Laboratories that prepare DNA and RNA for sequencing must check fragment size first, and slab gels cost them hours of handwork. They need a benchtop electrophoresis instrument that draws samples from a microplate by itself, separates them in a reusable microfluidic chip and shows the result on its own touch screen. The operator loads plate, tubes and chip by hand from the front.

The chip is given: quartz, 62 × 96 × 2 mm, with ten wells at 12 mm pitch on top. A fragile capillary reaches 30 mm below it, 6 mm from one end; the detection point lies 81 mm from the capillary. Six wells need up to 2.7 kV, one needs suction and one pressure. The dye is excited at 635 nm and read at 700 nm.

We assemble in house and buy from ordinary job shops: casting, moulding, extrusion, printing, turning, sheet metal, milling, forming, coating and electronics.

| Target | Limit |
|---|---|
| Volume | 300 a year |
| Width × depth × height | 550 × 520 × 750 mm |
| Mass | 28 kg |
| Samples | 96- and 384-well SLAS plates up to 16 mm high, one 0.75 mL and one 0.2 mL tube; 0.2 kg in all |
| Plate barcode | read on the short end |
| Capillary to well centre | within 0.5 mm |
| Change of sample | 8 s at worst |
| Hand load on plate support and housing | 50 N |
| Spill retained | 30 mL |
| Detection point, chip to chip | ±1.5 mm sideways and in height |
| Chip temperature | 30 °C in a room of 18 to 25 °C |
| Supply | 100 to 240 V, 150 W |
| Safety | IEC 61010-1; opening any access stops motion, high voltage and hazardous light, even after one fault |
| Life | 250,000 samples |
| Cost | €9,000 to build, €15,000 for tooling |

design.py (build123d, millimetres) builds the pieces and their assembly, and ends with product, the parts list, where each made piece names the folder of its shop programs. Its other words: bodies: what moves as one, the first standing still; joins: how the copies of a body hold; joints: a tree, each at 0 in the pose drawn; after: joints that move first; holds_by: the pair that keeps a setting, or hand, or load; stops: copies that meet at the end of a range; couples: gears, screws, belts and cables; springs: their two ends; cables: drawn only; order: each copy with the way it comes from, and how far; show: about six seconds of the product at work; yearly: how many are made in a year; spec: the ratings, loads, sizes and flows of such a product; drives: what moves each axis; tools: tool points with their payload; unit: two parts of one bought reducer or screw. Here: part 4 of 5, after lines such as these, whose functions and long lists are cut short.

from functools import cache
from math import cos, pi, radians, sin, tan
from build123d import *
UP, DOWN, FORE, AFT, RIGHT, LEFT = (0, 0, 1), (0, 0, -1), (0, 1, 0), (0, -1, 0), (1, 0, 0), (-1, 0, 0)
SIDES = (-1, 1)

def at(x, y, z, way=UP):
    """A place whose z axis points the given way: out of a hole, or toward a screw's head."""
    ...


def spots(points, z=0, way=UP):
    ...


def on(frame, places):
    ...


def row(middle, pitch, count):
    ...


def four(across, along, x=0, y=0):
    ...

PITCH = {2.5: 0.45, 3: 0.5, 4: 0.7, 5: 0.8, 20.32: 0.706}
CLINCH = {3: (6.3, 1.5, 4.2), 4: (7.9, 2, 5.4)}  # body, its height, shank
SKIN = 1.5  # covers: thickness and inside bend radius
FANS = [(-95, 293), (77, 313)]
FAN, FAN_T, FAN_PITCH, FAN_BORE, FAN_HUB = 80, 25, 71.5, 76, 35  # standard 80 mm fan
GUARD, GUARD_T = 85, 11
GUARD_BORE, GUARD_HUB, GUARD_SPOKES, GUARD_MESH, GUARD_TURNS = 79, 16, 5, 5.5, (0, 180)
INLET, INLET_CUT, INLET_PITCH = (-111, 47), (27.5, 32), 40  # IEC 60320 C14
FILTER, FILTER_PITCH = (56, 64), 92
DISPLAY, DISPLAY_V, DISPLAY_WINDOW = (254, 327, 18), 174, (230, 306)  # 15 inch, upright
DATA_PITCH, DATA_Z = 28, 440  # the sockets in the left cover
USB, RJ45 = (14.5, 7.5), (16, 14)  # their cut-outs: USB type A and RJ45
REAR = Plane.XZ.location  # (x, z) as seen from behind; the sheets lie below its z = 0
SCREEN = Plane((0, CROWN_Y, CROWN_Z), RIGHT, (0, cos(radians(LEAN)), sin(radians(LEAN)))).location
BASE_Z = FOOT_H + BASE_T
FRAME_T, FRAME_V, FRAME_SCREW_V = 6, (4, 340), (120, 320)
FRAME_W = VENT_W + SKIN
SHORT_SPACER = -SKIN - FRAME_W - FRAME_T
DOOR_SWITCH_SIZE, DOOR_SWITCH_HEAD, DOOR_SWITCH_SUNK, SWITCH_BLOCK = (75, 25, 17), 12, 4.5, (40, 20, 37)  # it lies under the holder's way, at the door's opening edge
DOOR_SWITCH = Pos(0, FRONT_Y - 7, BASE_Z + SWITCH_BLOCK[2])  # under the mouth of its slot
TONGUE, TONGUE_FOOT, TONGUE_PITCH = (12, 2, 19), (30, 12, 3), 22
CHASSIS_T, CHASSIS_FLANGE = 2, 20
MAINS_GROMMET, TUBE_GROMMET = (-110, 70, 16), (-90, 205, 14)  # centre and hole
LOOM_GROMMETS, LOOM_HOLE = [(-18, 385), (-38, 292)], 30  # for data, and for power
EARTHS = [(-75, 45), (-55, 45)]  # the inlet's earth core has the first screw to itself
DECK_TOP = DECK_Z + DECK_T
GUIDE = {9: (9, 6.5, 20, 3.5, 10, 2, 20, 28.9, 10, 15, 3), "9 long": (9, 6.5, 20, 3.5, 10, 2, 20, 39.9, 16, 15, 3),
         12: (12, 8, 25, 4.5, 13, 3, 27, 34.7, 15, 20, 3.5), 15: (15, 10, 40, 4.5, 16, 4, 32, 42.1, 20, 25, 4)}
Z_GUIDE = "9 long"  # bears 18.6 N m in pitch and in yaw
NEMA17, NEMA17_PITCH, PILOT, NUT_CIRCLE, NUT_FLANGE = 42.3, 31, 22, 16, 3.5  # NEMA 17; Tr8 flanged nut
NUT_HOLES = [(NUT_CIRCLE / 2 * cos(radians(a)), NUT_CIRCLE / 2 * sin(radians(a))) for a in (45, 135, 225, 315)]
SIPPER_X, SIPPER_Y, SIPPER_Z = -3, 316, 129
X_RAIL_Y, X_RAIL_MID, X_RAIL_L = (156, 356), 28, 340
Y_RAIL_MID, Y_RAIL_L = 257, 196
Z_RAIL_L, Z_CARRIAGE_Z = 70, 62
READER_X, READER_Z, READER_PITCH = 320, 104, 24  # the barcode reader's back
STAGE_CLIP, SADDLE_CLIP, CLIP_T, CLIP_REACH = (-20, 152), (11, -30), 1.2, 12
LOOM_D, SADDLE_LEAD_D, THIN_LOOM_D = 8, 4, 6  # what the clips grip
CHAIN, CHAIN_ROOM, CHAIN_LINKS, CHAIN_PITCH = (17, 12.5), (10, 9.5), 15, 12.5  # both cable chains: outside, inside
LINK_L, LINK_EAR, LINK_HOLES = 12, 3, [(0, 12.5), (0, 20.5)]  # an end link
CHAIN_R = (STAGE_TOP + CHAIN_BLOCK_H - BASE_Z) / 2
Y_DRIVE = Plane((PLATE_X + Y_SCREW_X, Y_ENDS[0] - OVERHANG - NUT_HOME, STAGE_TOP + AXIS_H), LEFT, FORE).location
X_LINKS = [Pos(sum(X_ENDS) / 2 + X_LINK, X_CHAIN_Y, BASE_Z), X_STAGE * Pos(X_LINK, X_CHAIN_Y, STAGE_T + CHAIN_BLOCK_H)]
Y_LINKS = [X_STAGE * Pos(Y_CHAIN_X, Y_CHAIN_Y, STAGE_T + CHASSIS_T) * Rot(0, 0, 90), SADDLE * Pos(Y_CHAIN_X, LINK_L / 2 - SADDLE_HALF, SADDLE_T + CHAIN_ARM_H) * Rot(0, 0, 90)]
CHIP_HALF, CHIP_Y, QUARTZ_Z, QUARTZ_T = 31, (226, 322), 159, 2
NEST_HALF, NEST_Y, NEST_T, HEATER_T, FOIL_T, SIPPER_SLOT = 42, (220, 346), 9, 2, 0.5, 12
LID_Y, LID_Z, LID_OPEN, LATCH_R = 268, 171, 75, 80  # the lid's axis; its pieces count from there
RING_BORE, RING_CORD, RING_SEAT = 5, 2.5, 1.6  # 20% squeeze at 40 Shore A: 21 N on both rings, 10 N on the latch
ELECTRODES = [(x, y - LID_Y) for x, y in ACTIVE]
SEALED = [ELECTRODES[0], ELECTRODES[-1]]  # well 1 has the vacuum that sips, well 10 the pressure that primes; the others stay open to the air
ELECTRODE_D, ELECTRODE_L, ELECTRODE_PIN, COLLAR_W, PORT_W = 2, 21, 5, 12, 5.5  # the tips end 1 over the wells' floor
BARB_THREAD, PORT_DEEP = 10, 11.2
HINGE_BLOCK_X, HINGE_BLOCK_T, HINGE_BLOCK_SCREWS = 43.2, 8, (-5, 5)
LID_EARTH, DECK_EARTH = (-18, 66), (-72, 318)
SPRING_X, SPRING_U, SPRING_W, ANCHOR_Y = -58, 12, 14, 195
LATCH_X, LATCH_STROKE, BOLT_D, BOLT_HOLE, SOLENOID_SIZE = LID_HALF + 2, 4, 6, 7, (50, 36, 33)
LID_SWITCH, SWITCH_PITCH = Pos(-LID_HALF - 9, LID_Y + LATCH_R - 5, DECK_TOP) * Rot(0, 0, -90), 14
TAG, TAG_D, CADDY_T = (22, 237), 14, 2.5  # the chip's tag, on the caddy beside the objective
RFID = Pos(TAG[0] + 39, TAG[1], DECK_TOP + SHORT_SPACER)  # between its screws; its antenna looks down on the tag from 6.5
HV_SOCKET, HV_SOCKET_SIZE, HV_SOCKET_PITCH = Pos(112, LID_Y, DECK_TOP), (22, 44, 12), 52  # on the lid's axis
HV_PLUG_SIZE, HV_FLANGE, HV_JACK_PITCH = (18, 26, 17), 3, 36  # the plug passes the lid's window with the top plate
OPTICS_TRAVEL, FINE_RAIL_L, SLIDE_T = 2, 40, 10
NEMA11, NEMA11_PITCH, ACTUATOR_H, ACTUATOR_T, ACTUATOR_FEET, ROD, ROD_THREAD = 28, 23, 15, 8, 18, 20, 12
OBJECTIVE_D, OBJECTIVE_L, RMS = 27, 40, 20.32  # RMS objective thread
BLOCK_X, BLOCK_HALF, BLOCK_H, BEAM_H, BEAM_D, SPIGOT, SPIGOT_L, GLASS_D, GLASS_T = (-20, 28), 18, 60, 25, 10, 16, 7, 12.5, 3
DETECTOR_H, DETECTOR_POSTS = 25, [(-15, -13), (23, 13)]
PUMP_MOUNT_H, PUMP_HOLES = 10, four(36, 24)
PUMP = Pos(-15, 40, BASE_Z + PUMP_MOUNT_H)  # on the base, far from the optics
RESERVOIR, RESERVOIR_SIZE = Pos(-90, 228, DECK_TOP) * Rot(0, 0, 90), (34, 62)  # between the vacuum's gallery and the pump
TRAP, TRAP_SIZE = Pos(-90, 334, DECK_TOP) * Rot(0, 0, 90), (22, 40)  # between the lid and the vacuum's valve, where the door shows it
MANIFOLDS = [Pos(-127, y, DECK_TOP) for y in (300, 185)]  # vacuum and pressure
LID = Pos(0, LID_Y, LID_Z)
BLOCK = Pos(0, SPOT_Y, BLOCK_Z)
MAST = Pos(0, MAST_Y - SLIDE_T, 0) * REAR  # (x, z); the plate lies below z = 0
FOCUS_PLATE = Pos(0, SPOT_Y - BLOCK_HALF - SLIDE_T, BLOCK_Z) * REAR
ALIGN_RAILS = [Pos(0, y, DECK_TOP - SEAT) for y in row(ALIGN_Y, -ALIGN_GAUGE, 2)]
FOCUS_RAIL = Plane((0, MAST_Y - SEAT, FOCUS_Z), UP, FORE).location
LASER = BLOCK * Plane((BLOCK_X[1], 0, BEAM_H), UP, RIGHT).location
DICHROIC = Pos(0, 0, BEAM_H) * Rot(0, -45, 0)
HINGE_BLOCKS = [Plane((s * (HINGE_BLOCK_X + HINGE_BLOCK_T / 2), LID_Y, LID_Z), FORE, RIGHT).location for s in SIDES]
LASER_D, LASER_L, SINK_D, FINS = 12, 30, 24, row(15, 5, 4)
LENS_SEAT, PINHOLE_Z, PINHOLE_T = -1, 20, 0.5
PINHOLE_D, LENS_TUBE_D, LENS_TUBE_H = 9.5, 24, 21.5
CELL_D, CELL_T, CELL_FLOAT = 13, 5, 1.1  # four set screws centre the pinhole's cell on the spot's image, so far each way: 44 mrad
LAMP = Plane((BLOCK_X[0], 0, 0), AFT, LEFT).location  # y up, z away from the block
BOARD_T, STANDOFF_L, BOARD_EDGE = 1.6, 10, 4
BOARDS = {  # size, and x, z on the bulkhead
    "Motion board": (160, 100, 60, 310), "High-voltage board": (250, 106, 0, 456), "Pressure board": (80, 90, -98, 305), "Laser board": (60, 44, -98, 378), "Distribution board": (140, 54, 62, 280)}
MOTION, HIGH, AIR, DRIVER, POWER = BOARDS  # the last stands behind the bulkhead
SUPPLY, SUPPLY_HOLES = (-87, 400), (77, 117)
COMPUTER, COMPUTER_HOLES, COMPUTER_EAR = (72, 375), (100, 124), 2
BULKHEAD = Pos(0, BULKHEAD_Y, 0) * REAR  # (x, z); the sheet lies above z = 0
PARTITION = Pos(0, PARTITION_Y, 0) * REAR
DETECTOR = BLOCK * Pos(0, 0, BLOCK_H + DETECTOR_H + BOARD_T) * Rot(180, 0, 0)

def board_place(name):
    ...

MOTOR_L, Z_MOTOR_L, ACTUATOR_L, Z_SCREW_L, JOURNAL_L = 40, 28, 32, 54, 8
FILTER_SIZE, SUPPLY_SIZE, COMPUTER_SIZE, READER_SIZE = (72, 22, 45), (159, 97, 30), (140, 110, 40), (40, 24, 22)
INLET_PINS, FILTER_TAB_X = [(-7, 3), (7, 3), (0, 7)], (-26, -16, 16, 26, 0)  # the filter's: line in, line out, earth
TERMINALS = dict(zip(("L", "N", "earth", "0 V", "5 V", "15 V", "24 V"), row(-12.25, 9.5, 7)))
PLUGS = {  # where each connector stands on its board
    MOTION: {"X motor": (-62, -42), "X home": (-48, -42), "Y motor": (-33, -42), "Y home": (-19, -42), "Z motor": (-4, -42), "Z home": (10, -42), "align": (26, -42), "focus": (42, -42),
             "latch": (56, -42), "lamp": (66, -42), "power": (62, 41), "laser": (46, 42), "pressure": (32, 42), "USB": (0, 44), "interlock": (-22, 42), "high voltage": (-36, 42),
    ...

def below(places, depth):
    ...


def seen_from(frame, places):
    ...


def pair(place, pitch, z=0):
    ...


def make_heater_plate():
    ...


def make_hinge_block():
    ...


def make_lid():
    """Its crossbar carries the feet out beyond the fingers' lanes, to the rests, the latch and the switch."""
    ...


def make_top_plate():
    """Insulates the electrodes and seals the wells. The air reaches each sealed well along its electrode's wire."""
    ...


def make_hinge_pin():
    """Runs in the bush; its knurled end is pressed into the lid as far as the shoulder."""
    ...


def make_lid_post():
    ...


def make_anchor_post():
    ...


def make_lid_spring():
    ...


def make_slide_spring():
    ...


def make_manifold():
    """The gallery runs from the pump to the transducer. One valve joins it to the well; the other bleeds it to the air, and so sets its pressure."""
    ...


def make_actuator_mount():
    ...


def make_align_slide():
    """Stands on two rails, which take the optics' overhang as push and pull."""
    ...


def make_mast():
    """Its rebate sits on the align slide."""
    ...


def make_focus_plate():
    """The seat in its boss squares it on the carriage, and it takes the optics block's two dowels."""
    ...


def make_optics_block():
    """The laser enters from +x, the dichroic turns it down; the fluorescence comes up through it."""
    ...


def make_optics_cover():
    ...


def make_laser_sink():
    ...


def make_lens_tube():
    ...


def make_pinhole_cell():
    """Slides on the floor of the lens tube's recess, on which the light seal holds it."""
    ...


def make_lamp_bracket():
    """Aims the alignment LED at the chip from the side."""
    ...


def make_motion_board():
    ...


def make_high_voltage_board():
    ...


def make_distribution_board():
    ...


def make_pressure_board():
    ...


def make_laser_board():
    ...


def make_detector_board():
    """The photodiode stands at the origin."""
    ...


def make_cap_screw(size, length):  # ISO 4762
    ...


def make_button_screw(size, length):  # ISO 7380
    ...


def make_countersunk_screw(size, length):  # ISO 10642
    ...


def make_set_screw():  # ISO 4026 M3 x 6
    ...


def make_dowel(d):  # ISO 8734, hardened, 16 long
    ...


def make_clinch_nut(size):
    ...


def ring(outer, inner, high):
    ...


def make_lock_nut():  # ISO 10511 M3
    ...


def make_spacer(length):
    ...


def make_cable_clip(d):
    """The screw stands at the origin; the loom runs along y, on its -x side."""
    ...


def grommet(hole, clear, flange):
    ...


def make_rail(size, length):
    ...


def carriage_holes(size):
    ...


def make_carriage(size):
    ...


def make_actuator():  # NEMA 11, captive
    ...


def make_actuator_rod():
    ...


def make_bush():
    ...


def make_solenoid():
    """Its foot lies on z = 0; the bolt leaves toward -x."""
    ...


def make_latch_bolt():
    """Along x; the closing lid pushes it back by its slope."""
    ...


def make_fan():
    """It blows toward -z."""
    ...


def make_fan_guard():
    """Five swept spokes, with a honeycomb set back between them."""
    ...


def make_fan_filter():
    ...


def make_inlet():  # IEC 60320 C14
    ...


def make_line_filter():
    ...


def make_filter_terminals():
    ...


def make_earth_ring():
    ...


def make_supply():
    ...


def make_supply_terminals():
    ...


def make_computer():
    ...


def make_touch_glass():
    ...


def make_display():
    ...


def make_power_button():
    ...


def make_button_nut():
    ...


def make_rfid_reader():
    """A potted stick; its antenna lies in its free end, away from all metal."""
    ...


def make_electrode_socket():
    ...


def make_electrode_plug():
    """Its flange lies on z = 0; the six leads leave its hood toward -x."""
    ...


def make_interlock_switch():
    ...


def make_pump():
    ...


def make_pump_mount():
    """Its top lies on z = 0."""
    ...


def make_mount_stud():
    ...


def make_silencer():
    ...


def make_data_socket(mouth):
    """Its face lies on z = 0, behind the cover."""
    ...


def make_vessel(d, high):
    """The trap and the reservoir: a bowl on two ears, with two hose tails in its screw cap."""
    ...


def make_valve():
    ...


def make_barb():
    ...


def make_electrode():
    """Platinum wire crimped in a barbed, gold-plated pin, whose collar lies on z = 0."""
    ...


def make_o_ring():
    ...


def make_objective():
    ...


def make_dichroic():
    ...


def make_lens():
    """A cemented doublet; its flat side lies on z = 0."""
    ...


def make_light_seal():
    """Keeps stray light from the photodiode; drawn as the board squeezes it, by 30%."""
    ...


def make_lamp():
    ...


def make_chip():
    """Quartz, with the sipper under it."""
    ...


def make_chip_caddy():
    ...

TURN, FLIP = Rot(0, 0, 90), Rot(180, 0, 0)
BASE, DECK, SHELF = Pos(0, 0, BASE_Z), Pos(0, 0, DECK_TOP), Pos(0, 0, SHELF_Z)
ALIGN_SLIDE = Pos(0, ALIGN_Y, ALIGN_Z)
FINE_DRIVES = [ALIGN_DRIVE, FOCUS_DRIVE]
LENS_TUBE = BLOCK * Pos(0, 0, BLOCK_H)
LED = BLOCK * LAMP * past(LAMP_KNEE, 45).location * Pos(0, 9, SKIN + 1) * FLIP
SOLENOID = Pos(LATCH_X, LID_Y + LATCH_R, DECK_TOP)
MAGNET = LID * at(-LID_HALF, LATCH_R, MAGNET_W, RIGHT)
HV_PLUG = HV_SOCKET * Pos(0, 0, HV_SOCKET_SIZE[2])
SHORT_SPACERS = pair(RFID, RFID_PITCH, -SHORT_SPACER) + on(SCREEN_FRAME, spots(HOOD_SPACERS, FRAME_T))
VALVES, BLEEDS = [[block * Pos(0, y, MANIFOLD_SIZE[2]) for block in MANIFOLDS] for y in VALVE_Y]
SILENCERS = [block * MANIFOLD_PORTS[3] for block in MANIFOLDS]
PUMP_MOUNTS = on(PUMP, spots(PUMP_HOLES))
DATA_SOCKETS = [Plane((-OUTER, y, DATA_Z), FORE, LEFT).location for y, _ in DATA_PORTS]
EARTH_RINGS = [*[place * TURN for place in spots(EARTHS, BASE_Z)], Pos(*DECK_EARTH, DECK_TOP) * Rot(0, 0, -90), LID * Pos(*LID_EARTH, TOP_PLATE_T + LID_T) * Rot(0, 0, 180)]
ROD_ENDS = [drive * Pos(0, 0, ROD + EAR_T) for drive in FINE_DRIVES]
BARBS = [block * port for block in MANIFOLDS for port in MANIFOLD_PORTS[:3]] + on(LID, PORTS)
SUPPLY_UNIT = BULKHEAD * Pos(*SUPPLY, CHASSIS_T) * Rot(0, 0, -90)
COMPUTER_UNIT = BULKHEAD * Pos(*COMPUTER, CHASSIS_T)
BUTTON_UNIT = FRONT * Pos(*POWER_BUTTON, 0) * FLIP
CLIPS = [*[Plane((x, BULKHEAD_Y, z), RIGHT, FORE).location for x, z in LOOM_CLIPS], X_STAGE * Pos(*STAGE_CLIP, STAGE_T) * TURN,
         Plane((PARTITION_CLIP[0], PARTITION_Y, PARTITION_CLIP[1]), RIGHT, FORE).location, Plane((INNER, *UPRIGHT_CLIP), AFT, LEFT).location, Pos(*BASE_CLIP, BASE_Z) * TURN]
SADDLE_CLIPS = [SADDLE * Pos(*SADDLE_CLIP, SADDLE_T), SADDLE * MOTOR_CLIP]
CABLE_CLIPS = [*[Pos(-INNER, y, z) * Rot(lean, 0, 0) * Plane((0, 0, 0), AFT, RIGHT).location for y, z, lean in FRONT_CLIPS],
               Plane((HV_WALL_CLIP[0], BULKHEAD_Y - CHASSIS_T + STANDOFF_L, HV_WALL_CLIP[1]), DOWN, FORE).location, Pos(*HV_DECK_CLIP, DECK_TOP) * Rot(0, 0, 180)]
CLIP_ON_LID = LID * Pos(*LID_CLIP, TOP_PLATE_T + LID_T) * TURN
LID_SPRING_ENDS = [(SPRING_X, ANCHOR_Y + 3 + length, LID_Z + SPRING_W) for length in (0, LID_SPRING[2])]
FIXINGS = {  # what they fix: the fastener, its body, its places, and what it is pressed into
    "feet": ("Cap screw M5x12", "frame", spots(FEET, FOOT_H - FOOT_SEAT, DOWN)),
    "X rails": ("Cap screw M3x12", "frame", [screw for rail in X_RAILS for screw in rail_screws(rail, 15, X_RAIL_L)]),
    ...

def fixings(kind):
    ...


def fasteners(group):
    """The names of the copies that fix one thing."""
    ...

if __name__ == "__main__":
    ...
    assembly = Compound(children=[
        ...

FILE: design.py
        Pos(0, 0, QUARTZ_Z - HEATER_T) * make_heater_plate(),  # Heater plate-1
        Pos(0, 0, QUARTZ_Z) * make_chip(),  # Chip-1
        Pos(0, 0, QUARTZ_Z + QUARTZ_T) * make_chip_caddy(),  # Chip caddy-1
        Pos(*TAG, QUARTZ_Z + QUARTZ_T + CADDY_T) * ring(TAG_D, 0, 1),  # Chip tag-1
        *[place * make_hinge_block() for place in HINGE_BLOCKS],  # Hinge block
        *[LID * at(s * HINGE_BLOCK_X, 0, 0, (-s, 0, 0)) * make_bush() for s in SIDES],  # Bush
        *[LID * at(s * (HINGE_BLOCK_X + HINGE_BLOCK_T + 0.3), 0, 0, (s, 0, 0)) * make_hinge_pin() for s in SIDES],  # Hinge pin
        LID * make_lid(),  # Lid-1
        LID * make_top_plate(),  # Top plate-1
        *[place * make_electrode() for place in on(LID, spots(ELECTRODES, COLLAR_W))],  # Electrode
        *[place * make_o_ring() for place in on(LID, spots(SEALED, RING_SEAT - RING_CORD / 2))],  # O-ring
        LID * at(-NEST_HALF, SPRING_U, SPRING_W, LEFT) * make_lid_post(),  # Lid post-1
        DECK * Pos(SPRING_X, ANCHOR_Y, 0) * make_anchor_post(),  # Anchor post-1
        at(*LID_SPRING_ENDS[0], FORE) * make_lid_spring(),  # Lid spring-1
        SOLENOID * make_solenoid(),  # Latch solenoid-1
        LID * Pos(LATCH_X, LATCH_R, 0) * make_latch_bolt(),  # Latch bolt-1
        LID_SWITCH * make_interlock_switch(),  # Interlock switch-1
        MAGNET * ring(6, 0, 3),  # Magnet-1
        HV_SOCKET * make_electrode_socket(),  # Electrode socket-1
        HV_PLUG * make_electrode_plug(),  # Electrode plug-1
        *[place * make_spacer(SHORT_SPACER) for place in SHORT_SPACERS],  # Short spacer
        RFID * make_rfid_reader(),  # RFID reader-1
        PUMP * make_pump(),  # Pump-1
        *[place * make_pump_mount() for place in PUMP_MOUNTS],  # Pump mount
        *[place * make_mount_stud() for place in below(PUMP_MOUNTS, PUMP_MOUNT_H)],  # Pump mount stud
        *[place * ring(8, 3, 5) for place in below(PUMP_MOUNTS, 5)],  # Pump mount insert
        TRAP * make_vessel(*TRAP_SIZE),  # Liquid trap-1
        RESERVOIR * make_vessel(*RESERVOIR_SIZE),  # Vacuum reservoir-1
        *[place * make_manifold() for place in MANIFOLDS],  # Manifold
        *[place * make_valve() for place in VALVES],  # Valve
        *[place * make_valve() for place in BLEEDS],  # Bleed valve
        *[place * make_silencer() for place in SILENCERS],  # Silencer
        *[place * make_barb() for place in BARBS],  # Hose barb
        *[place * make_rail(9, FINE_RAIL_L) for place in (ALIGN_RAILS[0], FOCUS_RAIL, ALIGN_RAILS[1])],  # Optics rail
        *[place * make_carriage(9) for place in (ALIGN_RAILS[0], FOCUS_RAIL, ALIGN_RAILS[1])],  # Optics carriage
        *[place * make_actuator() for place in FINE_DRIVES],  # Optics actuator
        *[place * make_actuator_rod() for place in FINE_DRIVES],  # Actuator rod
        *[place * ring(7, 3.2, 0.5) for place in ROD_ENDS],  # Rod washer
        *[place * make_lock_nut() for place in below(ROD_ENDS, -0.5)],  # Rod nut
        *[place * make_actuator_mount() for place in FINE_DRIVES],  # Actuator mount
        *[place * make_slide_spring() for place in below(FINE_DRIVES, -ACTUATOR_T)],  # Slide spring
        ALIGN_SLIDE * make_align_slide(),  # Align slide-1
        MAST * make_mast(),  # Mast-1
        FOCUS_PLATE * make_focus_plate(),  # Focus plate-1
        BLOCK * make_optics_block(),  # Optics block-1
        BLOCK * Pos(0, BLOCK_HALF, 0) * REAR * make_optics_cover(),  # Optics cover-1
        BLOCK * make_objective(),  # Objective-1
        BLOCK * DICHROIC * make_dichroic(),  # Dichroic mirror-1
        LASER * Pos(0, 0, -SPIGOT_L - GLASS_T - 0.2) * ring(GLASS_D, 0, GLASS_T),  # Excitation filter-1
        LENS_TUBE * Pos(0, 0, -SPIGOT_L - GLASS_T - 0.2) * ring(GLASS_D, 0, GLASS_T),  # Emission filter-1
        LASER * make_laser_sink(),  # Laser sink-1
        LASER * Pos(0, 0, -2) * ring(LASER_D, 0, LASER_L),  # Laser-1
        LENS_TUBE * make_lens_tube(),  # Lens tube-1
        LENS_TUBE * Pos(0, 0, LENS_SEAT) * FLIP * make_lens(),  # Lens-1
        LENS_TUBE * Pos(0, 0, LENS_TUBE_H - CELL_T) * make_pinhole_cell(),  # Pinhole cell-1
        LENS_TUBE * Pos(0, 0, PINHOLE_Z) * ring(PINHOLE_D, 0.5, PINHOLE_T),  # Pinhole-1
        LENS_TUBE * Pos(0, 0, LENS_TUBE_H) * make_light_seal(),  # Light seal-1
        *[place * make_spacer(DETECTOR_H) for place in on(LENS_TUBE, spots(DETECTOR_POSTS))],  # Spacer
        DETECTOR * make_detector_board(),  # Detector board-1
        BLOCK * LAMP * make_lamp_bracket(),  # Lamp bracket-1
        LED * make_lamp(),  # Alignment LED-1
        board_place("Motion board") * make_motion_board(),  # Motion board-1
        board_place("High-voltage board") * make_high_voltage_board(),  # High-voltage board-1
        board_place("Pressure board") * make_pressure_board(),  # Pressure board-1
        board_place("Laser board") * make_laser_board(),  # Laser board-1
        board_place("Distribution board") * make_distribution_board(),  # Distribution board-1
        DATA_SOCKETS[0] * make_data_socket(RJ45),  # Network socket-1
        *[place * make_data_socket(USB) for place in DATA_SOCKETS[1:]],  # USB socket
        SUPPLY_UNIT * make_supply(),  # Power supply-1
        SUPPLY_UNIT * make_supply_terminals(),  # Supply terminals-1
        COMPUTER_UNIT * make_computer(),  # Computer-1
        SCREEN * Pos(0, DISPLAY_V, -SKIN) * make_display(),  # Display-1
        SCREEN * Pos(0, DISPLAY_V, -SKIN) * make_touch_glass(),  # Touch glass-1
        BUTTON_UNIT * make_power_button(),  # Power button-1
        BUTTON_UNIT * Pos(0, 0, -SKIN) * make_button_nut(),  # Button nut-1
        REAR * Pos(*INLET, 0) * make_inlet(),  # Mains inlet-1
        REAR * Pos(*FILTER, -SKIN) * FLIP * make_line_filter(),  # Line filter-1
        REAR * Pos(*FILTER, -SKIN - FILTER_SIZE[2]) * FLIP * make_filter_terminals(),  # Filter terminals-1
        *[place * make_earth_ring() for place in EARTH_RINGS],  # Earth terminal
        *[place * ring(9, 4.3, 0.8) for place in below(EARTH_RINGS, -0.8)],  # Earth washer
        *[place * make_fan() for place in on(REAR, spots(FANS, -SKIN - FAN_T))],  # Fan
        *[place * Rot(0, 0, turn) * make_fan_guard() for place, turn in zip(on(REAR, spots(FANS)), GUARD_TURNS)],  # Fan guard
        *[place * make_fan_filter() for place in on(REAR, spots(FANS, GUARD_T - 2))],  # Fan filter
        SHELF * Pos(*MAINS_GROMMET[:2], 0) * grommet(MAINS_GROMMET[2], 12, 21),  # Mains grommet-1
        *[place * grommet(LOOM_HOLE, 24, 37) for place in on(BULKHEAD, spots(LOOM_GROMMETS, CHASSIS_T))],  # Loom grommet
        PARTITION * Pos(*TUBE_GROMMET[:2], CHASSIS_T) * grommet(TUBE_GROMMET[2], 10, 19),  # Tube grommet-1
        *[place * make_cable_clip(LOOM_D) for place in CLIPS],  # Loom clip
        *[place * make_cable_clip(SADDLE_LEAD_D) for place in SADDLE_CLIPS],  # Saddle clip
        CLIP_ON_LID * make_cable_clip(THIN_LOOM_D),  # Lid clip-1
        *[place * make_cable_clip(THIN_LOOM_D) for place in CABLE_CLIPS],  # Cable clip
        *[place * make_cap_screw(2.5, 12) for place in fixings("Cap screw M2.5x12")],  # Cap screw M2.5x12
        *[place * make_cap_screw(3, 6) for place in fixings("Cap screw M3x6")],  # Cap screw M3x6
        *[place * make_cap_screw(3, 8) for place in fixings("Cap screw M3x8")],  # Cap screw M3x8
        *[place * make_cap_screw(3, 10) for place in fixings("Cap screw M3x10")],  # Cap screw M3x10
        *[place * make_cap_screw(3, 12) for place in fixings("Cap screw M3x12")],  # Cap screw M3x12
        *[place * make_cap_screw(3, 16) for place in fixings("Cap screw M3x16")],  # Cap screw M3x16
        *[place * make_cap_screw(3, 20) for place in fixings("Cap screw M3x20")],  # Cap screw M3x20
        *[place * make_cap_screw(3, 25) for place in fixings("Cap screw M3x25")],  # Cap screw M3x25
        *[place * make_cap_screw(4, 8) for place in fixings("Cap screw M4x8")],  # Cap screw M4x8
        *[place * make_cap_screw(4, 12) for place in fixings("Cap screw M4x12")],  # Cap screw M4x12
        *[place * make_cap_screw(4, 16) for place in fixings("Cap screw M4x16")],  # Cap screw M4x16
        *[place * make_cap_screw(4, 35) for place in fixings("Cap screw M4x35")],  # Cap screw M4x35
        *[place * make_cap_screw(4, 45) for place in fixings("Cap screw M4x45")],  # Cap screw M4x45
        *[place * make_cap_screw(4, 60) for place in fixings("Cap screw M4x60")],  # Cap screw M4x60
        *[place * make_cap_screw(5, 12) for place in fixings("Cap screw M5x12")],  # Cap screw M5x12
        *[place * make_button_screw(3, 6) for place in fixings("Button screw M3x6")],  # Button screw M3x6
        *[place * make_button_screw(3, 8) for place in fixings("Button screw M3x8")],  # Button screw M3x8
        *[place * make_button_screw(4, 8) for place in fixings("Button screw M4x8")],  # Button screw M4x8
        *[place * make_button_screw(4, 16) for place in fixings("Button screw M4x16")],  # Button screw M4x16
        *[place * make_countersunk_screw(3, 8) for place in fixings("Countersunk screw M3x8")],  # Countersunk screw M3x8
        *[place * make_countersunk_screw(3, 12) for place in fixings("Countersunk screw M3x12")],  # Countersunk screw M3x12
        *[place * make_countersunk_screw(3, 16) for place in fixings("Countersunk screw M3x16")],  # Countersunk screw M3x16
        *[place * make_countersunk_screw(4, 10) for place in fixings("Countersunk screw M4x10")],  # Countersunk screw M4x10
        *[place * make_countersunk_screw(4, 12) for place in fixings("Countersunk screw M4x12")],  # Countersunk screw M4x12
        *[place * make_countersunk_screw(4, 16) for place in fixings("Countersunk screw M4x16")],  # Countersunk screw M4x16
        *[place * make_countersunk_screw(4, 20) for place in fixings("Countersunk screw M4x20")],  # Countersunk screw M4x20
        *[place * make_set_screw() for place in fixings("Set screw M3x6")],  # Set screw M3x6
        *[place * make_dowel(3) for place in fixings("Dowel 3x16")],  # Dowel 3x16
        *[place * make_dowel(4) for place in fixings("Dowel 4x16")],  # Dowel 4x16
        *[place * make_clinch_nut(3) for place in fixings("Clinch nut M3")],  # Clinch nut M3
        *[place * make_clinch_nut(4) for place in fixings("Clinch nut M4")],  # Clinch nut M4
        *[place * ring(CLINCH[3][2], 3, STANDOFF_L) for place in fixings("Standoff M3x10")],  # Standoff M3x10
    ])


# ---------------------------------------------------------------- the product
def xyz(v):
    return [round(c, 4) + 0 for c in Vector(v)]


def point(place, x=0, y=0, z=0):
    return tuple(xyz((place * Pos(x, y, z)).position))


def heading(place):
    return xyz(Plane(place).z_dir)


def copies(name, *numbers):
    return [f"{name}-{n}" for n in numbers]


def ones(*names):
    return [f"{name}-1" for name in names]


def threads(places, size, depth, male=False, pitch=None):
    return [{"male": male, "d": size, "pitch": pitch or PITCH[size], "from": point(place), "to": point(place, z=-depth)} for place in places]


def unit(name, material, finish, grams, **more):
    return {"bought": name, "material": material, "finish": finish, "grams": grams, **more}


def guide(axis, size, length, rail_grams, carriage_grams):
    name = f"profile rail and carriage miniature {GUIDE[size][0]}, {'long' if size == Z_GUIDE else 'standard'}, {length} long"
    return {f"{axis} rail": unit(name, "bearing steel", "ground steel", rail_grams),
            f"{axis} carriage": unit(name, "bearing steel", "ground steel", carriage_grams, threads=threads(carriage_holes(size), 3, GUIDE[size][10]))}


def screw_drive(axis, name, motor_grams, screw_grams):
    return {f"{axis} motor": unit(name, "laminated steel", "black paint", motor_grams, threads=threads(spots(four(NEMA17_PITCH, NEMA17_PITCH)), 3, 4.5)),
            f"{axis} lead screw": unit(name, "stainless steel 304", "rolled steel", screw_grams),
            f"{axis} lead nut": unit(name, "brass", "brass", 14, threads=threads(spots(NUT_HOLES, NUT_FLANGE), 3, NUT_FLANGE))}


def put(names, way=UP, travel=60):
    return {"put": [names] if isinstance(names, str) else names, "from": xyz(way), "travel": travel}


def fit(*groups):
    """One step for each way from which a group's fasteners come."""
    steps = []
    for group in groups:
        ways = {}
        for name, place in zip(fasteners(group), FIXINGS[group][2]):
            ways.setdefault(tuple(heading(place)), []).append(name)
        size = FIXINGS[group][0].rpartition("x")[2]
        steps += [put(names, way, 30 + int(size if size.isdigit() else 0)) for way, names in ways.items()]
    return steps


def aside(name, first, *steps):
    return {"group": name, "steps": [{"put": [first] if isinstance(first, str) else first}, *steps]}


def drive_group(axis, n, way, long, flag):
    back = -Vector(way)
    return [aside(f"{axis} end", f"End block-{n}", put([f"Bearing outer ring-{n}", f"Bearing inner ring-{n}"], back), put([f"Buffer-{2 * n}", f"Buffer stud-{2 * n}"], back)),
            aside(f"{axis} drive", ones(f"{axis} motor", f"{axis} lead screw", f"{axis} lead nut"), put(f"Motor mount-{n}", way, long), *fit(f"{axis} motor"),
                  put([f"Buffer-{2 * n - 1}", f"Buffer stud-{2 * n - 1}"], way, 20), put(f"Home sensor-{n}"), *fit(f"{axis} sensor"),
                  put(f"Nut block-{n}", way, long), *fit(f"{axis} nut"), put(f"@{axis} end", way)),
            put(f"@{axis} drive", UP, 100), *fit(f"{axis} mounts"), put(flag), *fit(f"{axis} flag")]


def actuator_steps(axis, n, way):
    """The rod passes through the slide's ear; its nut is tightened last, when the guide and the mount have set its place."""
    return [aside(f"{axis} drive", [f"Optics actuator-{n}", f"Actuator rod-{n}"], put(f"Actuator mount-{n}", way), *fit(f"{axis} actuator"), put(f"Slide spring-{n}", way)),
            put(f"@{axis} drive", -Vector(way), 30), *fit(f"{axis} mount"), put(f"Rod washer-{n}", way, 12), put(f"Rod nut-{n}", way, 12)]


ALUMINIUM, SHEET, STAINLESS, ACETAL = "aluminium 6061-T6", "aluminium 5052-H32", "stainless steel 303", "acetal (POM)"
WHITE, DARK, CLEAR_ANODISED, BLACK_ANODISED = "#eef0f0 paint", "#3a3c48 paint", "anodised aluminium", "black anodised aluminium"
MADE = {
    (SHEET, WHITE): ("Left cover", "Right cover", "Roof"),
    (SHEET, DARK): ("Screen housing", "Vent plate", "Side housing", "Front panel", "Door"),
    (SHEET, "aluminium"): ("Rear panel", "Rear hatch", "Shelf", "Bulkhead", "Partition", "Chain tray", "Reader bracket", "Heater plate"),
    (SHEET, BLACK_ANODISED): ("Home flag", "Y home flag", "Optics cover", "Lamp bracket"),
    (ALUMINIUM, "aluminium"): ("Base plate", "Left upright", "Right upright", "Rear post", "Top rail", "Screen frame", "Hinge bar", "Wing block", "Door stop", "Switch block", "Deck", "Chain block", "Chain arm"),
    (ALUMINIUM, CLEAR_ANODISED): ("Stage plate", "Saddle", "Z column", "Z bracket", "Motor mount", "End block", "Nut block", "Hinge block", "Actuator mount"),
    (ALUMINIUM, BLACK_ANODISED): ("Plate holder", "Nest", "Lid", "Beam dump", "Align slide", "Mast", "Focus plate", "Optics block", "Laser sink", "Lens tube", "Pinhole cell"),
    (STAINLESS, "stainless steel"): ("Locator post", "Hinge pin", "Lid post", "Anchor post"),
    ("stainless spring steel 301", "stainless steel"): ("Plate spring",),
    ("stainless steel 304", "stainless steel"): ("Lid spring", "Slide spring"),
    (ACETAL, "white plastic"): ("Top plate", "Manifold", "Tube block"),
    ("PP", "white plastic"): ("Drip tray",),
    ("felt", "white felt"): ("Dust filter",),
    ("FR4", "green plastic"): (*BOARDS, "Detector board"),
}
STANDARDS = {"Cap screw": "ISO4762", "Button screw": "ISO7380", "Countersunk screw": "ISO10642", "Set screw": "ISO4026", "Clinch nut": "CLINCH", "Standoff": "STANDOFF"}
pieces = {name: {"folder": name.lower().replace(" ", "_").replace("-", "_"), "material": material, "finish": finish} for (material, finish), names in MADE.items() for name in names}
pieces["Plate spring"]["flexible"] = True
for kind, *_ in FIXINGS.values():
    family, _, size = kind.rpartition(" ")
    if family in STANDARDS:
        pieces[kind] = {"bought": f"{STANDARDS[family]} {size}", "finish": "stainless steel"}
FOOT, STUD_BUFFER, TORQUE_HINGE = "rubber foot 25 x 20, screw hole M5, 14 kg", "rubber buffer 10 x 8 with stud M4 x 8", "torque hinge 40 x 40, 0.8 N m, with stop, for M4"
CAPTIVE, LATCH = "captive linear stepper actuator NEMA 11, 0.61 mm lead, 0.67 A, 20 N", f"solenoid bolt latch 24 V 20 W for 15 s, frame 50 x 36, spring return, stroke {LATCH_STROKE}"
TOUCH_SCREEN, PUSH_BUTTON, GUARD_SET = "open-frame touch display 15 inch, 24 V 15 W, VESA 100", "stainless push button M16, momentary, 24 V 3 A", "fan filter guard 80 mm with foam pad"
MAINS_SUPPLY, LINE_FILTER = "enclosed power supply 100-240 V to 5, 15 and 24 V, 150 W", "mains line filter 250 V 3 A"
CHIP = "microfluidic quartz chip with sipper, in its caddy with a ferrite-backed RFID tag"
GEL_MOUNT = "silicone gel vibration mount 10 x 10, stud and socket M3, 0.25 N/mm"  # the pump floats on four at 20 Hz
pieces |= {
    **guide("X", 15, X_RAIL_L, 360, 59), **guide("Y", 12, Y_RAIL_L, 127, 34), **guide("Z", Z_GUIDE, Z_RAIL_L, 27, 26), **guide("Optics", 9, FINE_RAIL_L, 15, 16),
    **screw_drive("X", "lead screw stepper motor 17 x 40, 1.7 A, Tr8 x 10, 295 long, end turned to 6, nut flange tapped M3", 274, 98),
    **screw_drive("Y", "lead screw stepper motor 17 x 40, 1.7 A, Tr8 x 10, 160 long, end turned to 6, nut flange tapped M3", 274, 55),
    **screw_drive("Z", f"lead screw stepper motor 17 x 28, 1 A, Tr8 x 2, {Z_SCREW_L} long, nut flange tapped M3", 160, 22),
    "Optics actuator": unit(CAPTIVE, "laminated steel", "black paint", 110, threads=threads(spots(four(NEMA11_PITCH, NEMA11_PITCH)), 2.5, 4.5)),
    "Actuator rod": unit(CAPTIVE, "stainless steel 303", "stainless steel", 5, threads=threads([at(0, 0, ROD, DOWN)], 3, ROD_THREAD, True)),
    "Rod washer": {"bought": "ISO7089 M3", "finish": "stainless steel"},
    "Rod nut": {"bought": "ISO10511 M3", "finish": "stainless steel"},
    **{f"Dowel {d}x16": unit(f"hardened dowel pin {d} m6 x 16, steel, ISO 8734", "hardened steel, 60 HRC", "ground steel", grams) for d, grams in ((3, 0.9), (4, 1.6))},
    "Bearing outer ring": {"bought": "BEARING 686"},
    "Bearing inner ring": {"bought": "BEARING 686"},
    "Buffer": unit(STUD_BUFFER, "rubber", "black rubber", 0.5),
    "Buffer stud": unit(STUD_BUFFER, "zinc steel", "zinc steel", 1.3, threads=threads([at(0, 0, 0)], 4, 8, True)),
    "Foot": unit(FOOT, "rubber", "black rubber", 8.7),
    "Foot washer": unit(FOOT, "zinc steel", "zinc steel", 0.8),
    "Hinge fixed leaf": unit(TORQUE_HINGE, "zinc die-cast", "black paint", 38),
    "Hinge moving leaf": unit(TORQUE_HINGE, "zinc die-cast", "black paint", 27),
    "Bush": unit("flanged plain bush 6 x 8 x 8, flange 12, plastic", "filled PA6", "dark grey plastic", 0.35),
    "Home sensor": unit("slotted optical sensor 5 V, 5 mm gap", "PC", "black plastic", 2),
    "Interlock switch": unit("magnetic safety switch with two separate reed contacts, 100 V 0.5 A", "PA6", "black plastic", 4),
    "Door switch": unit("slim tongue interlock switch with catch, 20 N, two direct-opening contacts 24 V 2 A, open at 4 mm", "PA6", "black plastic", 45),
    "Door tongue": unit("tongue for an interlock switch, two M3 threads", "stainless steel 304", "stainless steel", 11, threads=threads(pair(Pos(0, 0, TONGUE_FOOT[2]), TONGUE_PITCH), 3, TONGUE_FOOT[2])),
    "Electrode socket": unit("keyed high-voltage socket, 6 poles, 5 kV, finger-safe, with two M3 threads", "PBT", "white plastic", 14,
                             threads=threads(pair(Pos(0, 0, HV_SOCKET_SIZE[2]) * TURN, HV_JACK_PITCH), 3, 7)),
    "Electrode plug": unit("keyed high-voltage plug, 6 poles, 5 kV, with hood and strain relief", "PBT", "white plastic", 14),
    "Magnet": {"bought": "MAGNET 6x3"},
    "Latch solenoid": unit(LATCH, "zinc steel", "zinc steel", 230),
    "Latch bolt": unit(LATCH, "steel", "nickel", 6),
    "Barcode reader": unit("barcode scan module, USB, 5 V 1 W", "ABS", "black plastic", 30, threads=threads(pair(FLIP, READER_PITCH), 3, 5)),
    "RFID reader": unit("RFID reader stick 13.56 MHz, range 25 mm, USB, 5 V 0.5 W", "ABS", "black plastic", 8),
    "Foil heater": unit("polyimide foil heater 24 V 10 W with thermistor and thermal fuse, self-adhesive", "polyimide", "#c07820 plastic", 4),
    "Pump": unit("diaphragm pump 24 V 4 W, -600 mbar to +1.5 bar", "PPS", "black plastic", 65),
    "Pump mount": unit(GEL_MOUNT, "silicone", "black rubber", 0.6),
    "Pump mount stud": unit(GEL_MOUNT, "zinc steel", "zinc steel", 0.7, threads=threads([at(0, 0, 0)], 3, 6, True)),
    "Pump mount insert": unit(GEL_MOUNT, "zinc steel", "zinc steel", 1.7, threads=threads([at(0, 0, 5)], 3, 5)),
    "Liquid trap": unit("liquid trap 10 mL with a hydrophobic membrane in its screw cap, two hose tails", "PP", "clear", 9),
    "Vacuum reservoir": unit("vacuum reservoir 50 mL with two hose tails", "PP", "clear", 24),
    "Valve": unit("3/2 solenoid valve 24 V 2 W, manifold mount, with its seal", "PPS", "black plastic", 20),
    "Bleed valve": unit("proportional solenoid valve 24 V 2 W, manifold mount, with its seal", "PPS", "black plastic", 20),
    "Silencer": unit(f"porous air filter and silencer M5 x {BARB_THREAD}", "HDPE", "white plastic", 0.5, threads=threads([at(0, 0, 0)], 5, BARB_THREAD, True)),
    "Hose barb": unit(f"PVDF hose barb M5 x {BARB_THREAD} for 2.5 mm bore, with its seal", "PVDF", "white plastic", 0.5, threads=threads([at(0, 0, 0)], 5, BARB_THREAD, True)),
    "Electrode": unit("platinum wire electrode 0.5 mm on a 2 mm barbed press-in pin", "platinum", "gold", 0.3),
    "O-ring": {"bought": f"ORING {RING_BORE}x{RING_CORD} silicone 40 Shore A", "material": "silicone"},
    "Chain end link": unit(f"end link of a cable chain {CHAIN_ROOM[0]} x {CHAIN_ROOM[1]} inside, R18, {CHAIN_LINKS} links of {CHAIN_PITCH}, with strain relief", "PA6", "black plastic", 2),

    "USB socket": unit("panel-mount USB 3 type A socket with lead, two M3 nuts", "PVC", "black plastic", 12, threads=threads(pair(Pos(0, 0, 0), DATA_PITCH), 3, 8)),
    "Network socket": unit("panel-mount RJ45 socket with lead, two M3 nuts", "PVC", "black plastic", 16, threads=threads(pair(Pos(0, 0, 0), DATA_PITCH), 3, 8)),
    "Objective": unit("microscope objective NA 0.5, 16 mm working distance, RMS thread", "brass", "chrome", 95, threads=threads([at(0, 0, 0, DOWN)], RMS, 4.2, True)),
    "Dichroic mirror": unit("dichroic mirror 17.5 x 17.5, edge at 660 nm", "glass", "clear glass", 0.8),
    "Excitation filter": unit("band-pass filter 12.5 mm, 635 nm", "glass", "clear glass", 1),
    "Emission filter": unit("band-pass filter 12.5 mm, 700 nm", "glass", "clear glass", 1),
    "Lens": unit("achromatic doublet 12.5 mm, f 25 mm, coated 400-700 nm", "glass", "clear glass", 1.5),
    "Pinhole": unit(f"pinhole disc {PINHOLE_D} mm, 0.5 mm bore", "stainless steel 304", "blackened steel", 0.3),
    "Light seal": unit("black foam washer 12.5 x 7.5 x 5, self-adhesive", "foam", "black rubber", 0.1),
    "Laser": unit("collimated laser diode 635 nm 10 mW with monitor photodiode, 12 x 30", "brass", "brass", 14),
    "Alignment LED": {"bought": "LED 3", "finish": "clear"},
    **{name: unit(f"brass spacer M3 x {long:g} with a 6 mm stud", "brass", "brass", grams, threads=threads([at(0, 0, 0)], 3, 6, True) + threads([at(0, 0, long)], 3, 6))
       for name, long, grams in (("Spacer", DETECTOR_H, 5.6), ("Short spacer", SHORT_SPACER, 4))},
    "Power supply": unit(MAINS_SUPPLY, "aluminium", "aluminium", 500, threads=threads(spots(four(*SUPPLY_HOLES[::-1]), 0, DOWN), 3, 4.5)),
    "Supply terminals": unit(MAINS_SUPPLY, "PA6", "black plastic", 20),
    "Computer": unit("fanless embedded computer 24 V 20 W, with mounting ears", "aluminium", "dark grey paint", 650),
    "Display": unit(TOUCH_SCREEN, "aluminium", "aluminium", 1250, threads=threads(spots(four(100, 100), -DISPLAY[2], DOWN), 4, 7)),
    "Touch glass": unit(TOUCH_SCREEN, "glass", "#101216 plastic", 275),
    "Power button": unit(PUSH_BUTTON, "stainless steel 304", "stainless steel", 14, threads=threads([at(0, 0, 0)], 16, 15, True, 1)),
    "Button nut": unit(PUSH_BUTTON, "brass", "nickel", 2.4, threads=threads([at(0, 0, 0)], 16, 3, False, 1)),
    "Mains inlet": unit("IEC appliance inlet C14, 10 A, with two fuses T2.5 A, screwed", "PA6", "black plastic", 22),
    "Line filter": unit(LINE_FILTER, "tinned steel", "tin", 110, threads=threads(pair(Pos(0, 0, 5), FILTER_PITCH), 4, 5)),
    "Filter terminals": unit(LINE_FILTER, "PA6", "black plastic", 5),
    "Earth terminal": unit("bare ring terminal M4 for two 1 mm2 wires", "copper", "tin", 0.7),
    "Earth washer": unit("toothed lock washer DIN 6797 A, M4", "stainless steel 304", "stainless steel", 0.2),
    "Fan": unit("axial fan 80 x 80 x 25, 24 V 2.4 W, 64 m3/h", "PBT", "black plastic", 74),
    "Fan guard": unit(GUARD_SET, "ABS", "black plastic", 17, threads=threads(spots(four(FAN_PITCH, FAN_PITCH), 0, DOWN), 4, 9.5)),
    "Fan filter": unit(GUARD_SET, "foam", "#2c2c30 plastic", 1),
    "Mains grommet": unit("rubber grommet for a 16 mm hole, 16 x 12, 2 mm panel", "rubber", "black rubber", 1.4),
    "Loom grommet": unit("rubber grommet for a 30 mm hole, 30 x 24, 2 mm panel", "rubber", "black rubber", 3.5),
    "Tube grommet": unit("rubber grommet for a 14 mm hole, 14 x 10, 2 mm panel", "rubber", "black rubber", 1.2),
    **{f"{name} clip": unit(f"nylon P-clip {d} mm, 10 wide, M3, black", "PA6", "black plastic", d / 10, flexible=True) for name, d in (("Loom", LOOM_D), ("Saddle", SADDLE_LEAD_D), ("Lid", THIN_LOOM_D), ("Cable", THIN_LOOM_D))},
    "Chip": unit(CHIP, "glass", "clear glass", 26, prop=True),
    "Chip caddy": unit(CHIP, "PC", "black plastic", 18, prop=True),
    "Chip tag": unit(CHIP, "PET", "white plastic", 0.3, prop=True),
    "Microplate": unit("96-well microplate, ANSI/SLAS", "PP", "white plastic", 45, prop=True),
    "Buffer tube": unit("buffer tube 0.75 mL", "PP", "clear", 0.5, prop=True),
    "Ladder tube": unit("PCR tube 0.2 mL", "PP", "clear", 0.2, prop=True),
}

bodies = {
    "frame": ["Base plate-1"],
    "X screw": ["X lead screw-1", "Bearing inner ring-1"],
    "X stage": [*copies("X carriage", 1, 2, 3), *ones("Stage plate", "X lead nut", "Nut block", "Home flag", "Y rail", "Y motor"), "Motor mount-2", "End block-2", "Bearing outer ring-2",
                "Home sensor-2", *copies("Buffer", 3, 4), *copies("Buffer stud", 3, 4), "Loom clip-3", *ones("Chain block", "Chain tray"), *copies("Chain end link", 2, 3)],
    "Y screw": ["Y lead screw-1", "Bearing inner ring-2"],
    "saddle": [*copies("Y carriage", 1, 2), *ones("Saddle", "Y lead nut", "Z motor", "Z column", "Z rail"), "Nut block-2", "Y home flag-1", "Home sensor-3", *copies("Saddle clip", 1, 2),
               "Chain arm-1", "Chain end link-4"],
    "Z screw": ["Z lead screw-1"],
    "holder": [*ones("Z carriage", "Z bracket", "Z lead nut", "Plate holder", "Drip tray", "Tube block", "Buffer tube", "Ladder tube", "Microplate"), *copies("Locator post", 1, 2, 3), *copies("Plate spring", 1, 2)],
    "align": [*ones("Optics carriage", "Align slide", "Actuator rod", "Rod washer", "Rod nut", "Mast"), "Optics carriage-3", "Optics rail-2", "Optics actuator-2", "Actuator mount-2", "Slide spring-2", "Home sensor-5"],
    "focus": ["Optics carriage-2", "Actuator rod-2", "Rod washer-2", "Rod nut-2", *copies("Spacer", 1, 2),
              *ones("Focus plate", "Optics block", "Optics cover", "Objective", "Dichroic mirror", "Excitation filter", "Emission filter", "Laser sink", "Laser", "Lens tube", "Lens",
                    "Pinhole cell", "Pinhole", "Light seal", "Detector board", "Lamp bracket", "Alignment LED")],
    "lid": [*ones("Lid", "Top plate", "Lid post", "Magnet", "Lid clip"), *copies("Hinge pin", 1, 2), *copies("Electrode", *range(1, 7)), *copies("O-ring", 1, 2), *copies("Hose barb", 7, 8),
            "Earth terminal-4", "Earth washer-4"],
    "bolt": ["Latch bolt-1"],
    "door": ["Door-1", "Door tongue-1", *copies("Hinge moving leaf", 1, 2)],
}
for group, (_, body, *_) in FIXINGS.items():
    bodies[body] += fasteners(group)

OUT_OF_SCREEN = heading(SCREEN)


def lead(d, finish, *corners):
    """A cable in straight runs through the corners, bent round each. A corner may name the body that it lies on from there on, and then its own radius."""
    through, body = [], "frame"
    points = [Vector(corner[:3]) for corner in corners]
    for k, (corner, p) in enumerate(zip(corners, points)):
        named, radius = (*corner[3:], None, None)[:2]
        body = named or body
        legs = [leg for leg in (p - points[k - 1] if k else None, points[k + 1] - p if k + 1 < len(points) else None) if leg]
        if len(legs) == 1 or legs[0].get_angle(legs[1]) < 1:
            through.append([body, xyz(p), xyz(legs[0].normalized())])
            continue
        ends = (k == 1, k + 2 == len(points))
        cut = min((radius or 4 * d) * tan(radians(legs[0].get_angle(legs[1]) / 2)), *[leg.length * (0.9 if end else 0.48) for leg, end in zip(legs, ends)])
        through += [[body, xyz(p + leg.normalized() * side * cut), xyz(leg.normalized())] for side, leg in zip(SIDES, legs)]
    return {"d": d, "finish": f"{finish} rubber", "through": through}


def wires(*corners, colours=("red", "black")):
    """Two or three single wires side by side."""
    return [lead(1.2, colour, *[(x + i, y + j, z + k, *body) for x, y, z, *body in corners]) for (i, j, k), colour in zip(((-0.6, -0.5, -0.4), (0.6, 0.5, 0.4), (0.6, -0.6, -0.6)), colours)]


def beside(corners, *offset):
    """The corners of a lead that keeps its place in a loom, whose middle runs through the given ones."""
    points, off, moved = [Vector(corner[:3]) for corner in corners], Vector(offset), []
    ways = [(b - a).normalized() for a, b in zip(points, points[1:])]
    for corner, p, before, after in zip(corners, points, ways[:1] + ways, ways + ways[-1:]):
        off -= before * (off.dot(before + after) / before.dot(before + after))
        moved.append((*xyz(p + off), *corner[3:]))
    return moved


def through(clip, reach=14):
    """In and out of one of the thin looms' clips."""
    return [in_clip(clip, THIN_LOOM_D, along=s * reach) for s in SIDES]


def from_plug(name, plug, y):
    """Out of a board's connector, as far as y."""
    x, face, z = point(board_place(name), *PLUGS[name][plug], BOARD_T)
    return (x, face, z), (x, y, z)


def to_plug(name, plug, y):
    return from_plug(name, plug, y)[::-1]


def from_terminal(name, z):
    """Out of the supply, down to z."""
    x, y, top = point(SUPPLY_UNIT, SUPPLY_SIZE[0] / 2 - 5, TERMINALS[name], SUPPLY_SIZE[2] - 11)
    return (x, y, top), (x, y, z)


def through_grommet(n, i, j, y):
    """Lane i, j of a loom grommet, from y behind the bulkhead."""
    x, z = LOOM_GROMMETS[n]
    return [(x + 5.5 * i, depth, z + 5.5 * j) for depth in (y, 160 + 5 * j)]


def from_distribution(plug, i, j):
    """From the distribution board through the power grommet."""
    y = 76 - 4.5 * (i + 1) - 3 * j
    return *from_plug(POWER, plug, y), *through_grommet(1, i, j, y)


def from_computer(port, i, j):
    x, y, z = COMPUTER[0] - 56 + 16 * port, 96 + 4 * j, COMPUTER[1] + COMPUTER_SIZE[1] / 2
    behind, before = through_grommet(0, i, j, y)
    high = z + 18 + 5 * port
    return (x, y, z), (x, y, high), (behind[0], y, high), behind, before


def in_clip(clip, d, across=0, along=0, up=0):
    return point(clip, across - CLIP_REACH, along, d / 2 + CLIP_T + up)


def in_chain(links, body, i=0, j=0):
    """The corners of a run through a cable chain, from its fixed link round the loop to its moving one; j counts toward the loop's inside."""
    fixed, moving = links
    reach, middle = seen_from(fixed, [moving])[0].position.X, CHAIN[1] / 2
    apex = (CHAIN_LINKS * CHAIN_PITCH - pi * CHAIN_R + LINK_L + reach) / 2 + CHAIN_R - j
    loop = [(*point(fixed, apex, i, middle + rise), None, CHAIN_R - j) for rise in (j, 2 * CHAIN_R - j)]
    return point(fixed, 0, i, middle + j), *loop, (*point(moving, 0, i, middle - j), body)


def moving_loom(plug, i, j):
    """From the motion board down the partition, through the X chain, and up over the Y motor."""
    (x, y, z), (u, v, w) = [in_clip(CLIPS[k], LOOM_D, 1.8 * i, 0, 1.8 * j) for k in (0, 3)]
    chain = in_chain(X_LINKS, "X stage", 2 * i, 2 * j)
    (_, lane, low), (end, _, high, _) = chain[0], chain[-1]
    turn, over, rear = end - 15 + 1.8 * i, Y_DRIVE.position.Z + NEMA17 / 2 + 7 - 1.8 * j, STAGE_CLIP[1] - CLIP_REACH - 1.8 * i
    return (*from_plug(MOTION, plug, 152), (x, 145, z + 12), (x, y, z + 12), (x, y, z - 35), (u, v, w + 40), (u, v, low), (u + 25, lane, low), *chain,
            (turn, lane, high), (turn, rear, over))


def saddle_loom(plug, i):
    """On from the Y motor through the stage's clip, along the tray, and through the Y chain to the saddle."""
    first = moving_loom(plug, i, 1)
    (x, y, z), chain = in_clip(CLIPS[2], LOOM_D, -1.8 * i, 0, 0.8), in_chain(Y_LINKS, "saddle", -2 * i)
    (lane, _, low), (_, end, high, _) = chain[0], chain[-1]
    return *first, (x - 14, y, first[-1][2]), (x - 14, y, z), (x + 20, y + 1, low - 2), (lane, y + 1, low), *chain, (lane, end - 18 - 2 * i, high)


def fixed_loom(i, j, x):
    """Through its clips down the right upright, and along the side housing's rear wall as far as x."""
    (a, b, c), (u, v, w), (_, y, low) = in_clip(CLIPS[1], LOOM_D, 1.8 * i, 0, 1.8 * j), in_clip(CLIPS[4], LOOM_D, -1.8 * j, 0, -1.8 * i), in_clip(CLIPS[5], LOOM_D, 1.8 * j, 0, 1.8 * i)
    return (a, 145, c + 12), (a, b, c + 12), (a, b, c - 30), (u, v, w + 25), (u, v, low), (x, y, low)


def socket(motor, side, length, out):
    """Into a motor's socket, from so far out."""
    return point(motor, 0, side / 2 + out, 5 - length), point(motor, 0, side / 2 - 3, 5 - length)


def front_loom(*offset):
    """Through the clips of the left upright: down its slope, and down its front post."""
    slope, (top, _), (_, low) = through(CABLE_CLIPS[0], 25), through(CABLE_CLIPS[1], 30), through(CABLE_CLIPS[2], 8)
    return beside([*slope, top, low], *offset)


def high_voltage(k):
    """Two silicone leads for 6 kV. One runs in a laced loom from its plug on the board, through the clips on bulkhead and deck, to the socket.

    The other runs from the plug to its electrode, and is potted in the turret's bore. It swings about the lid's axis, and so hardly changes its length.
    """
    i, j, pole = 2 * cos(radians(60 * k)), 2 * sin(radians(60 * k)), row(0, 4, len(ELECTRODES))[k]
    start, out = from_plug(HIGH, f"well {k + 1}", 160 + i)
    (_, y, z), _ = through(CABLE_CLIPS[3])
    x, near, low = through(CABLE_CLIPS[4])[0]
    loom = beside([(88, 160, 398), (100, 160, 398), (100, y, z), (x, y, z), (x, 192, z), (x, 192, low), (x, near, low)], 0, i, j)
    inlet = point(HV_SOCKET, HV_SOCKET_SIZE[0] / 2, pole, 6)
    fixed = lead(2, "red", start, out, (out[0] + 4, *loom[0][1:]), *loom[1:-1], (loom[-1][0], inlet[1], loom[-1][2]), inlet)
    pin, outlet = point(LID, *ELECTRODES[k], COLLAR_W + 3), point(HV_PLUG, -HV_PLUG_SIZE[0] / 2, i, 9 + j)
    grip = [in_clip(CLIP_ON_LID, THIN_LOOM_D, i, along, j) for along in (-18, 11)]
    return fixed, lead(2, "red", outlet, (outlet[0] - 14, *outlet[1:]), (*grip[0], "lid"), grip[1], (*pin[:2], pin[2] + 8), pin)


def from_pump(n, x):
    """From the inlet (0) or the outlet (1), through the partition."""
    port, (u, z) = point(PUMP, 12 * n - 6, 17, 33), TUBE_GROMMET[:2]
    return port, (*port[:2], 150 + 10 * n), (u + x, port[1], z), (u + x, 112, z)


def tail(vessel, size, side, rise):
    return point(vessel, 6 * side, 0, size[1] + 3), point(vessel, 6 * side, 0, size[1] + rise)


def to_lid(barb, x, *corners):
    """A tube that comes down at x, and ends in a free bow along the lid's axis. The bow starts half way round its barb's swing."""
    _, y, z = point(LID * Rot(LID_OPEN / 2, 0, 0) * LID.inverse() * barb)
    tube = lead(4, "white", *corners, (x, y, corners[-1][2]), (x, y, z), (x + 13, y, z))
    return tube | {"through": tube["through"] + [["lid", xyz(point(barb, z=out)), xyz(RIGHT)] for out in (11, 5)]}


def to_transducer(barb, name, high):
    return point(barb, z=5), point(barb, z=22), (*point(barb, z=22)[:2], high), *to_plug(AIR, name, 195)


# Rails: mains 100 to 240 V, 2 A, from the fused inlet through the line filter to the supply, all behind the partition and the bulkhead.
#     Earth goes to the base, and from there to the supply and to the filter on its hatch; the covers are masked round their screws, and
#     earthed through the frame; the lid has its own earth lead. Each supply terminal has one wire to the distribution board, 0 V two.
#   24 V, 5 A: motion board (2 A fuse; latch 0.83 A through a one-shot and a PTC; 5 V logic for five home sensors, lamp and detector), pressure board
#     (2 A fuse; pump, two valves, two bleed valves, heater with thermistor), two fans (0.5 A fuse), computer (3 A fuse) with display (one cable for
# touch and power), power button, readers, data sockets.
#   24 V, interlocked, 4 A fuse: five A4988 drivers: X and Y 1.2 A, Z 0.7 A, align and focus 0.67 A.
#   15 V, 1 A fuse: the high-voltage board's logic; interlocked: its six channels to 2.7 kV. That board bonds 0 V to the earth stud of deck and lid.
#   5 V, 0.25 A fuse, interlocked: laser board. All these fuses are on the distribution board, and no two rails share a kind of plug.
#   The bus between the boards has latching plugs of its own series, which fit no socket with a supply.
# Interlock: door and lid each have two contacts, and each channel holds in its own force-guided relay on the distribution board. The relays'
#     contacts lie in series in all three interlocked rails, and both are read back. With door or lid open no axis has power, and the screws'
#     positions are homed again afterwards. The door's tongue forces its contacts open at a gap of 4 mm. The product has no stop button, brakes or encoders.
# Vacuum: well 1, liquid trap, valve, gallery with bleed valve and transducer, reservoir, pump. Pressure: pump, gallery, valve, well 10.
INLET_TABS = [point(REAR, INLET[0] + x, INLET[1] + y, -27) for x, y in INLET_PINS]
FILTER_TABS = [(FILTER[0] + x, SKIN + FILTER_SIZE[2] + 11, FILTER[1]) for x in FILTER_TAB_X]
EARTH_TAGS = [point(tag, 17, 0, 2.1) for tag in EARTH_RINGS]
SIGNAL_PLUG = DETECTOR * Pos(*PLUGS["Detector board"]["signal"], BOARD_T)
GROMMET_X, GROMMET_Y = MAINS_GROMMET[:2]
CABLES = [
    *[lead(2.5, colour, INLET_TABS[k], (INLET_TABS[k][0], 77 - 5 * k, 50), (FILTER_TABS[k][0], 77 - 5 * k, FILTER[1]), FILTER_TABS[k]) for k, colour in ((0, "brown"), (1, "blue"))],
    *[lead(2.5, colour, FILTER_TABS[k], (FILTER_TABS[k][0], 76, FILTER[1]), (FILTER_TABS[k][0], 76, 100 + 4 * k), (GROMMET_X + 3 * k - 9, GROMMET_Y, 130), (GROMMET_X + 3 * k - 9, GROMMET_Y, 275),
           *from_terminal(name, 295)[::-1]) for k, colour, name in ((2, "brown", "L"), (3, "blue", "N"))],
    lead(2.5, "green", INLET_TABS[2], (INLET[0], 60, 54), (INLET[0] + 12, 79, BASE_Z + 10), (EARTHS[0][0], 79, BASE_Z + 4), EARTH_TAGS[0]),
    lead(2.5, "green", EARTH_TAGS[1], (EARTHS[1][0], 78, BASE_Z + 4), (GROMMET_X + 3, GROMMET_Y, 110), (GROMMET_X + 3, GROMMET_Y, 275), *from_terminal("earth", 295)[::-1]),
    lead(2.5, "green", EARTH_TAGS[1], (EARTHS[1][0], 80, BASE_Z + 5), (FILTER[0], 80, BASE_Z + 5), (FILTER[0], 75, FILTER[1]), FILTER_TABS[4]),
    lead(2, "green", EARTH_TAGS[2], (DECK_EARTH[0], 290, DECK_TOP + 2), (-88, LID_Y, DECK_TOP + 2), (-88, LID_Y, LID_Z), (*point(LID, -66), "lid"), point(LID, -66, 0, 20),
         point(EARTH_RINGS[3], 48, 0, 2.1), EARTH_TAGS[3]),  # it twists along the lid's axis
    *[lead(1.8, colour, *from_terminal(name, 276 - 2 * k), (x, 84, 276 - 2 * k), (x, 84, z), (x, y, z))
      for k, (name, colour) in enumerate((("24 V", "red"), ("0 V", "black"), ("0 V", "black"), ("15 V", "orange"), ("5 V", "yellow")))
      for x, y, z in [point(board_place(POWER), PLUGS[POWER]["supply"][0] + 4 * (k - 2), PLUGS[POWER]["supply"][1], BOARD_T)]],
    *[lead(d, colour, *from_distribution(plug, i, j), *to_plug(name, "power", 165 + 5 * j))
      for d, colour, plug, i, j, name in ((5, "black", "motion", 1, 0, MOTION), (4, "orange", "high voltage", 0, 1, HIGH), (3.5, "black", "pressure", -1, 0, AIR), (3, "yellow", "laser", -1, 1, DRIVER))],
    lead(3.5, "grey", *from_distribution("bus", 1, 1), *to_plug(MOTION, "interlock", 172)),
    lead(3.5, "grey", *from_distribution("lid", 0, -1), (-78, 170, 300), (-78, 340, 255), point(LID_SWITCH, -6, 5.7, 45), point(LID_SWITCH, -6, 5.7, 17)),
    lead(3.5, "grey", *from_distribution("door", -1, -1), (-100, 215, 335), *front_loom(1.2, 0, 0)[:-1], (*front_loom(1.2, 0, 0)[-1][:2], BASE_Z + 4), (-85, 432, BASE_Z + 4),
         *[point(DOOR_SWITCH, DOOR_SWITCH_HEAD - DOOR_SWITCH_SIZE[0] - out, -DOOR_SWITCH_SIZE[1] / 2, DOOR_SWITCH_SIZE[2] / 2) for out in (22, 0)]),
    lead(4, "black", *from_plug(POWER, "computer", 68), (COMPUTER[0], 68, 300), (COMPUTER[0], 88, 300), (COMPUTER[0], 88, COMPUTER[1] - COMPUTER_SIZE[1] / 2)),
    *[wire for n, (x, z) in enumerate(FANS, 1) for wire in wires(*from_plug(POWER, f"fan {n}", 55), (x, 45, z - 10), (x, SKIN + FAN_T, z - 10))],  # long enough to set the rear panel down
    lead(4, "black", *from_computer(4, 1, 1), (95, 200, 470), point(SCREEN, 95, DISPLAY_V, -70), point(SCREEN, 95, DISPLAY_V, FRAME_W + FRAME_T)),
    lead(3.5, "grey", *from_computer(3, 1, 0), *to_plug(MOTION, "USB", 160)),
    lead(3.5, "grey", *from_computer(2, 0, 0), (120, 160, 375), (120, 160, 290), *fixed_loom(-1, 1, 285), (285, 270, BASE_Z + 2), (READER_X - 11, 270, BASE_Z + 2), (READER_X - 11, 270, READER_Z),
         (READER_X - 11, SIPPER_Y - READER_SIZE[0] / 2, READER_Z)),
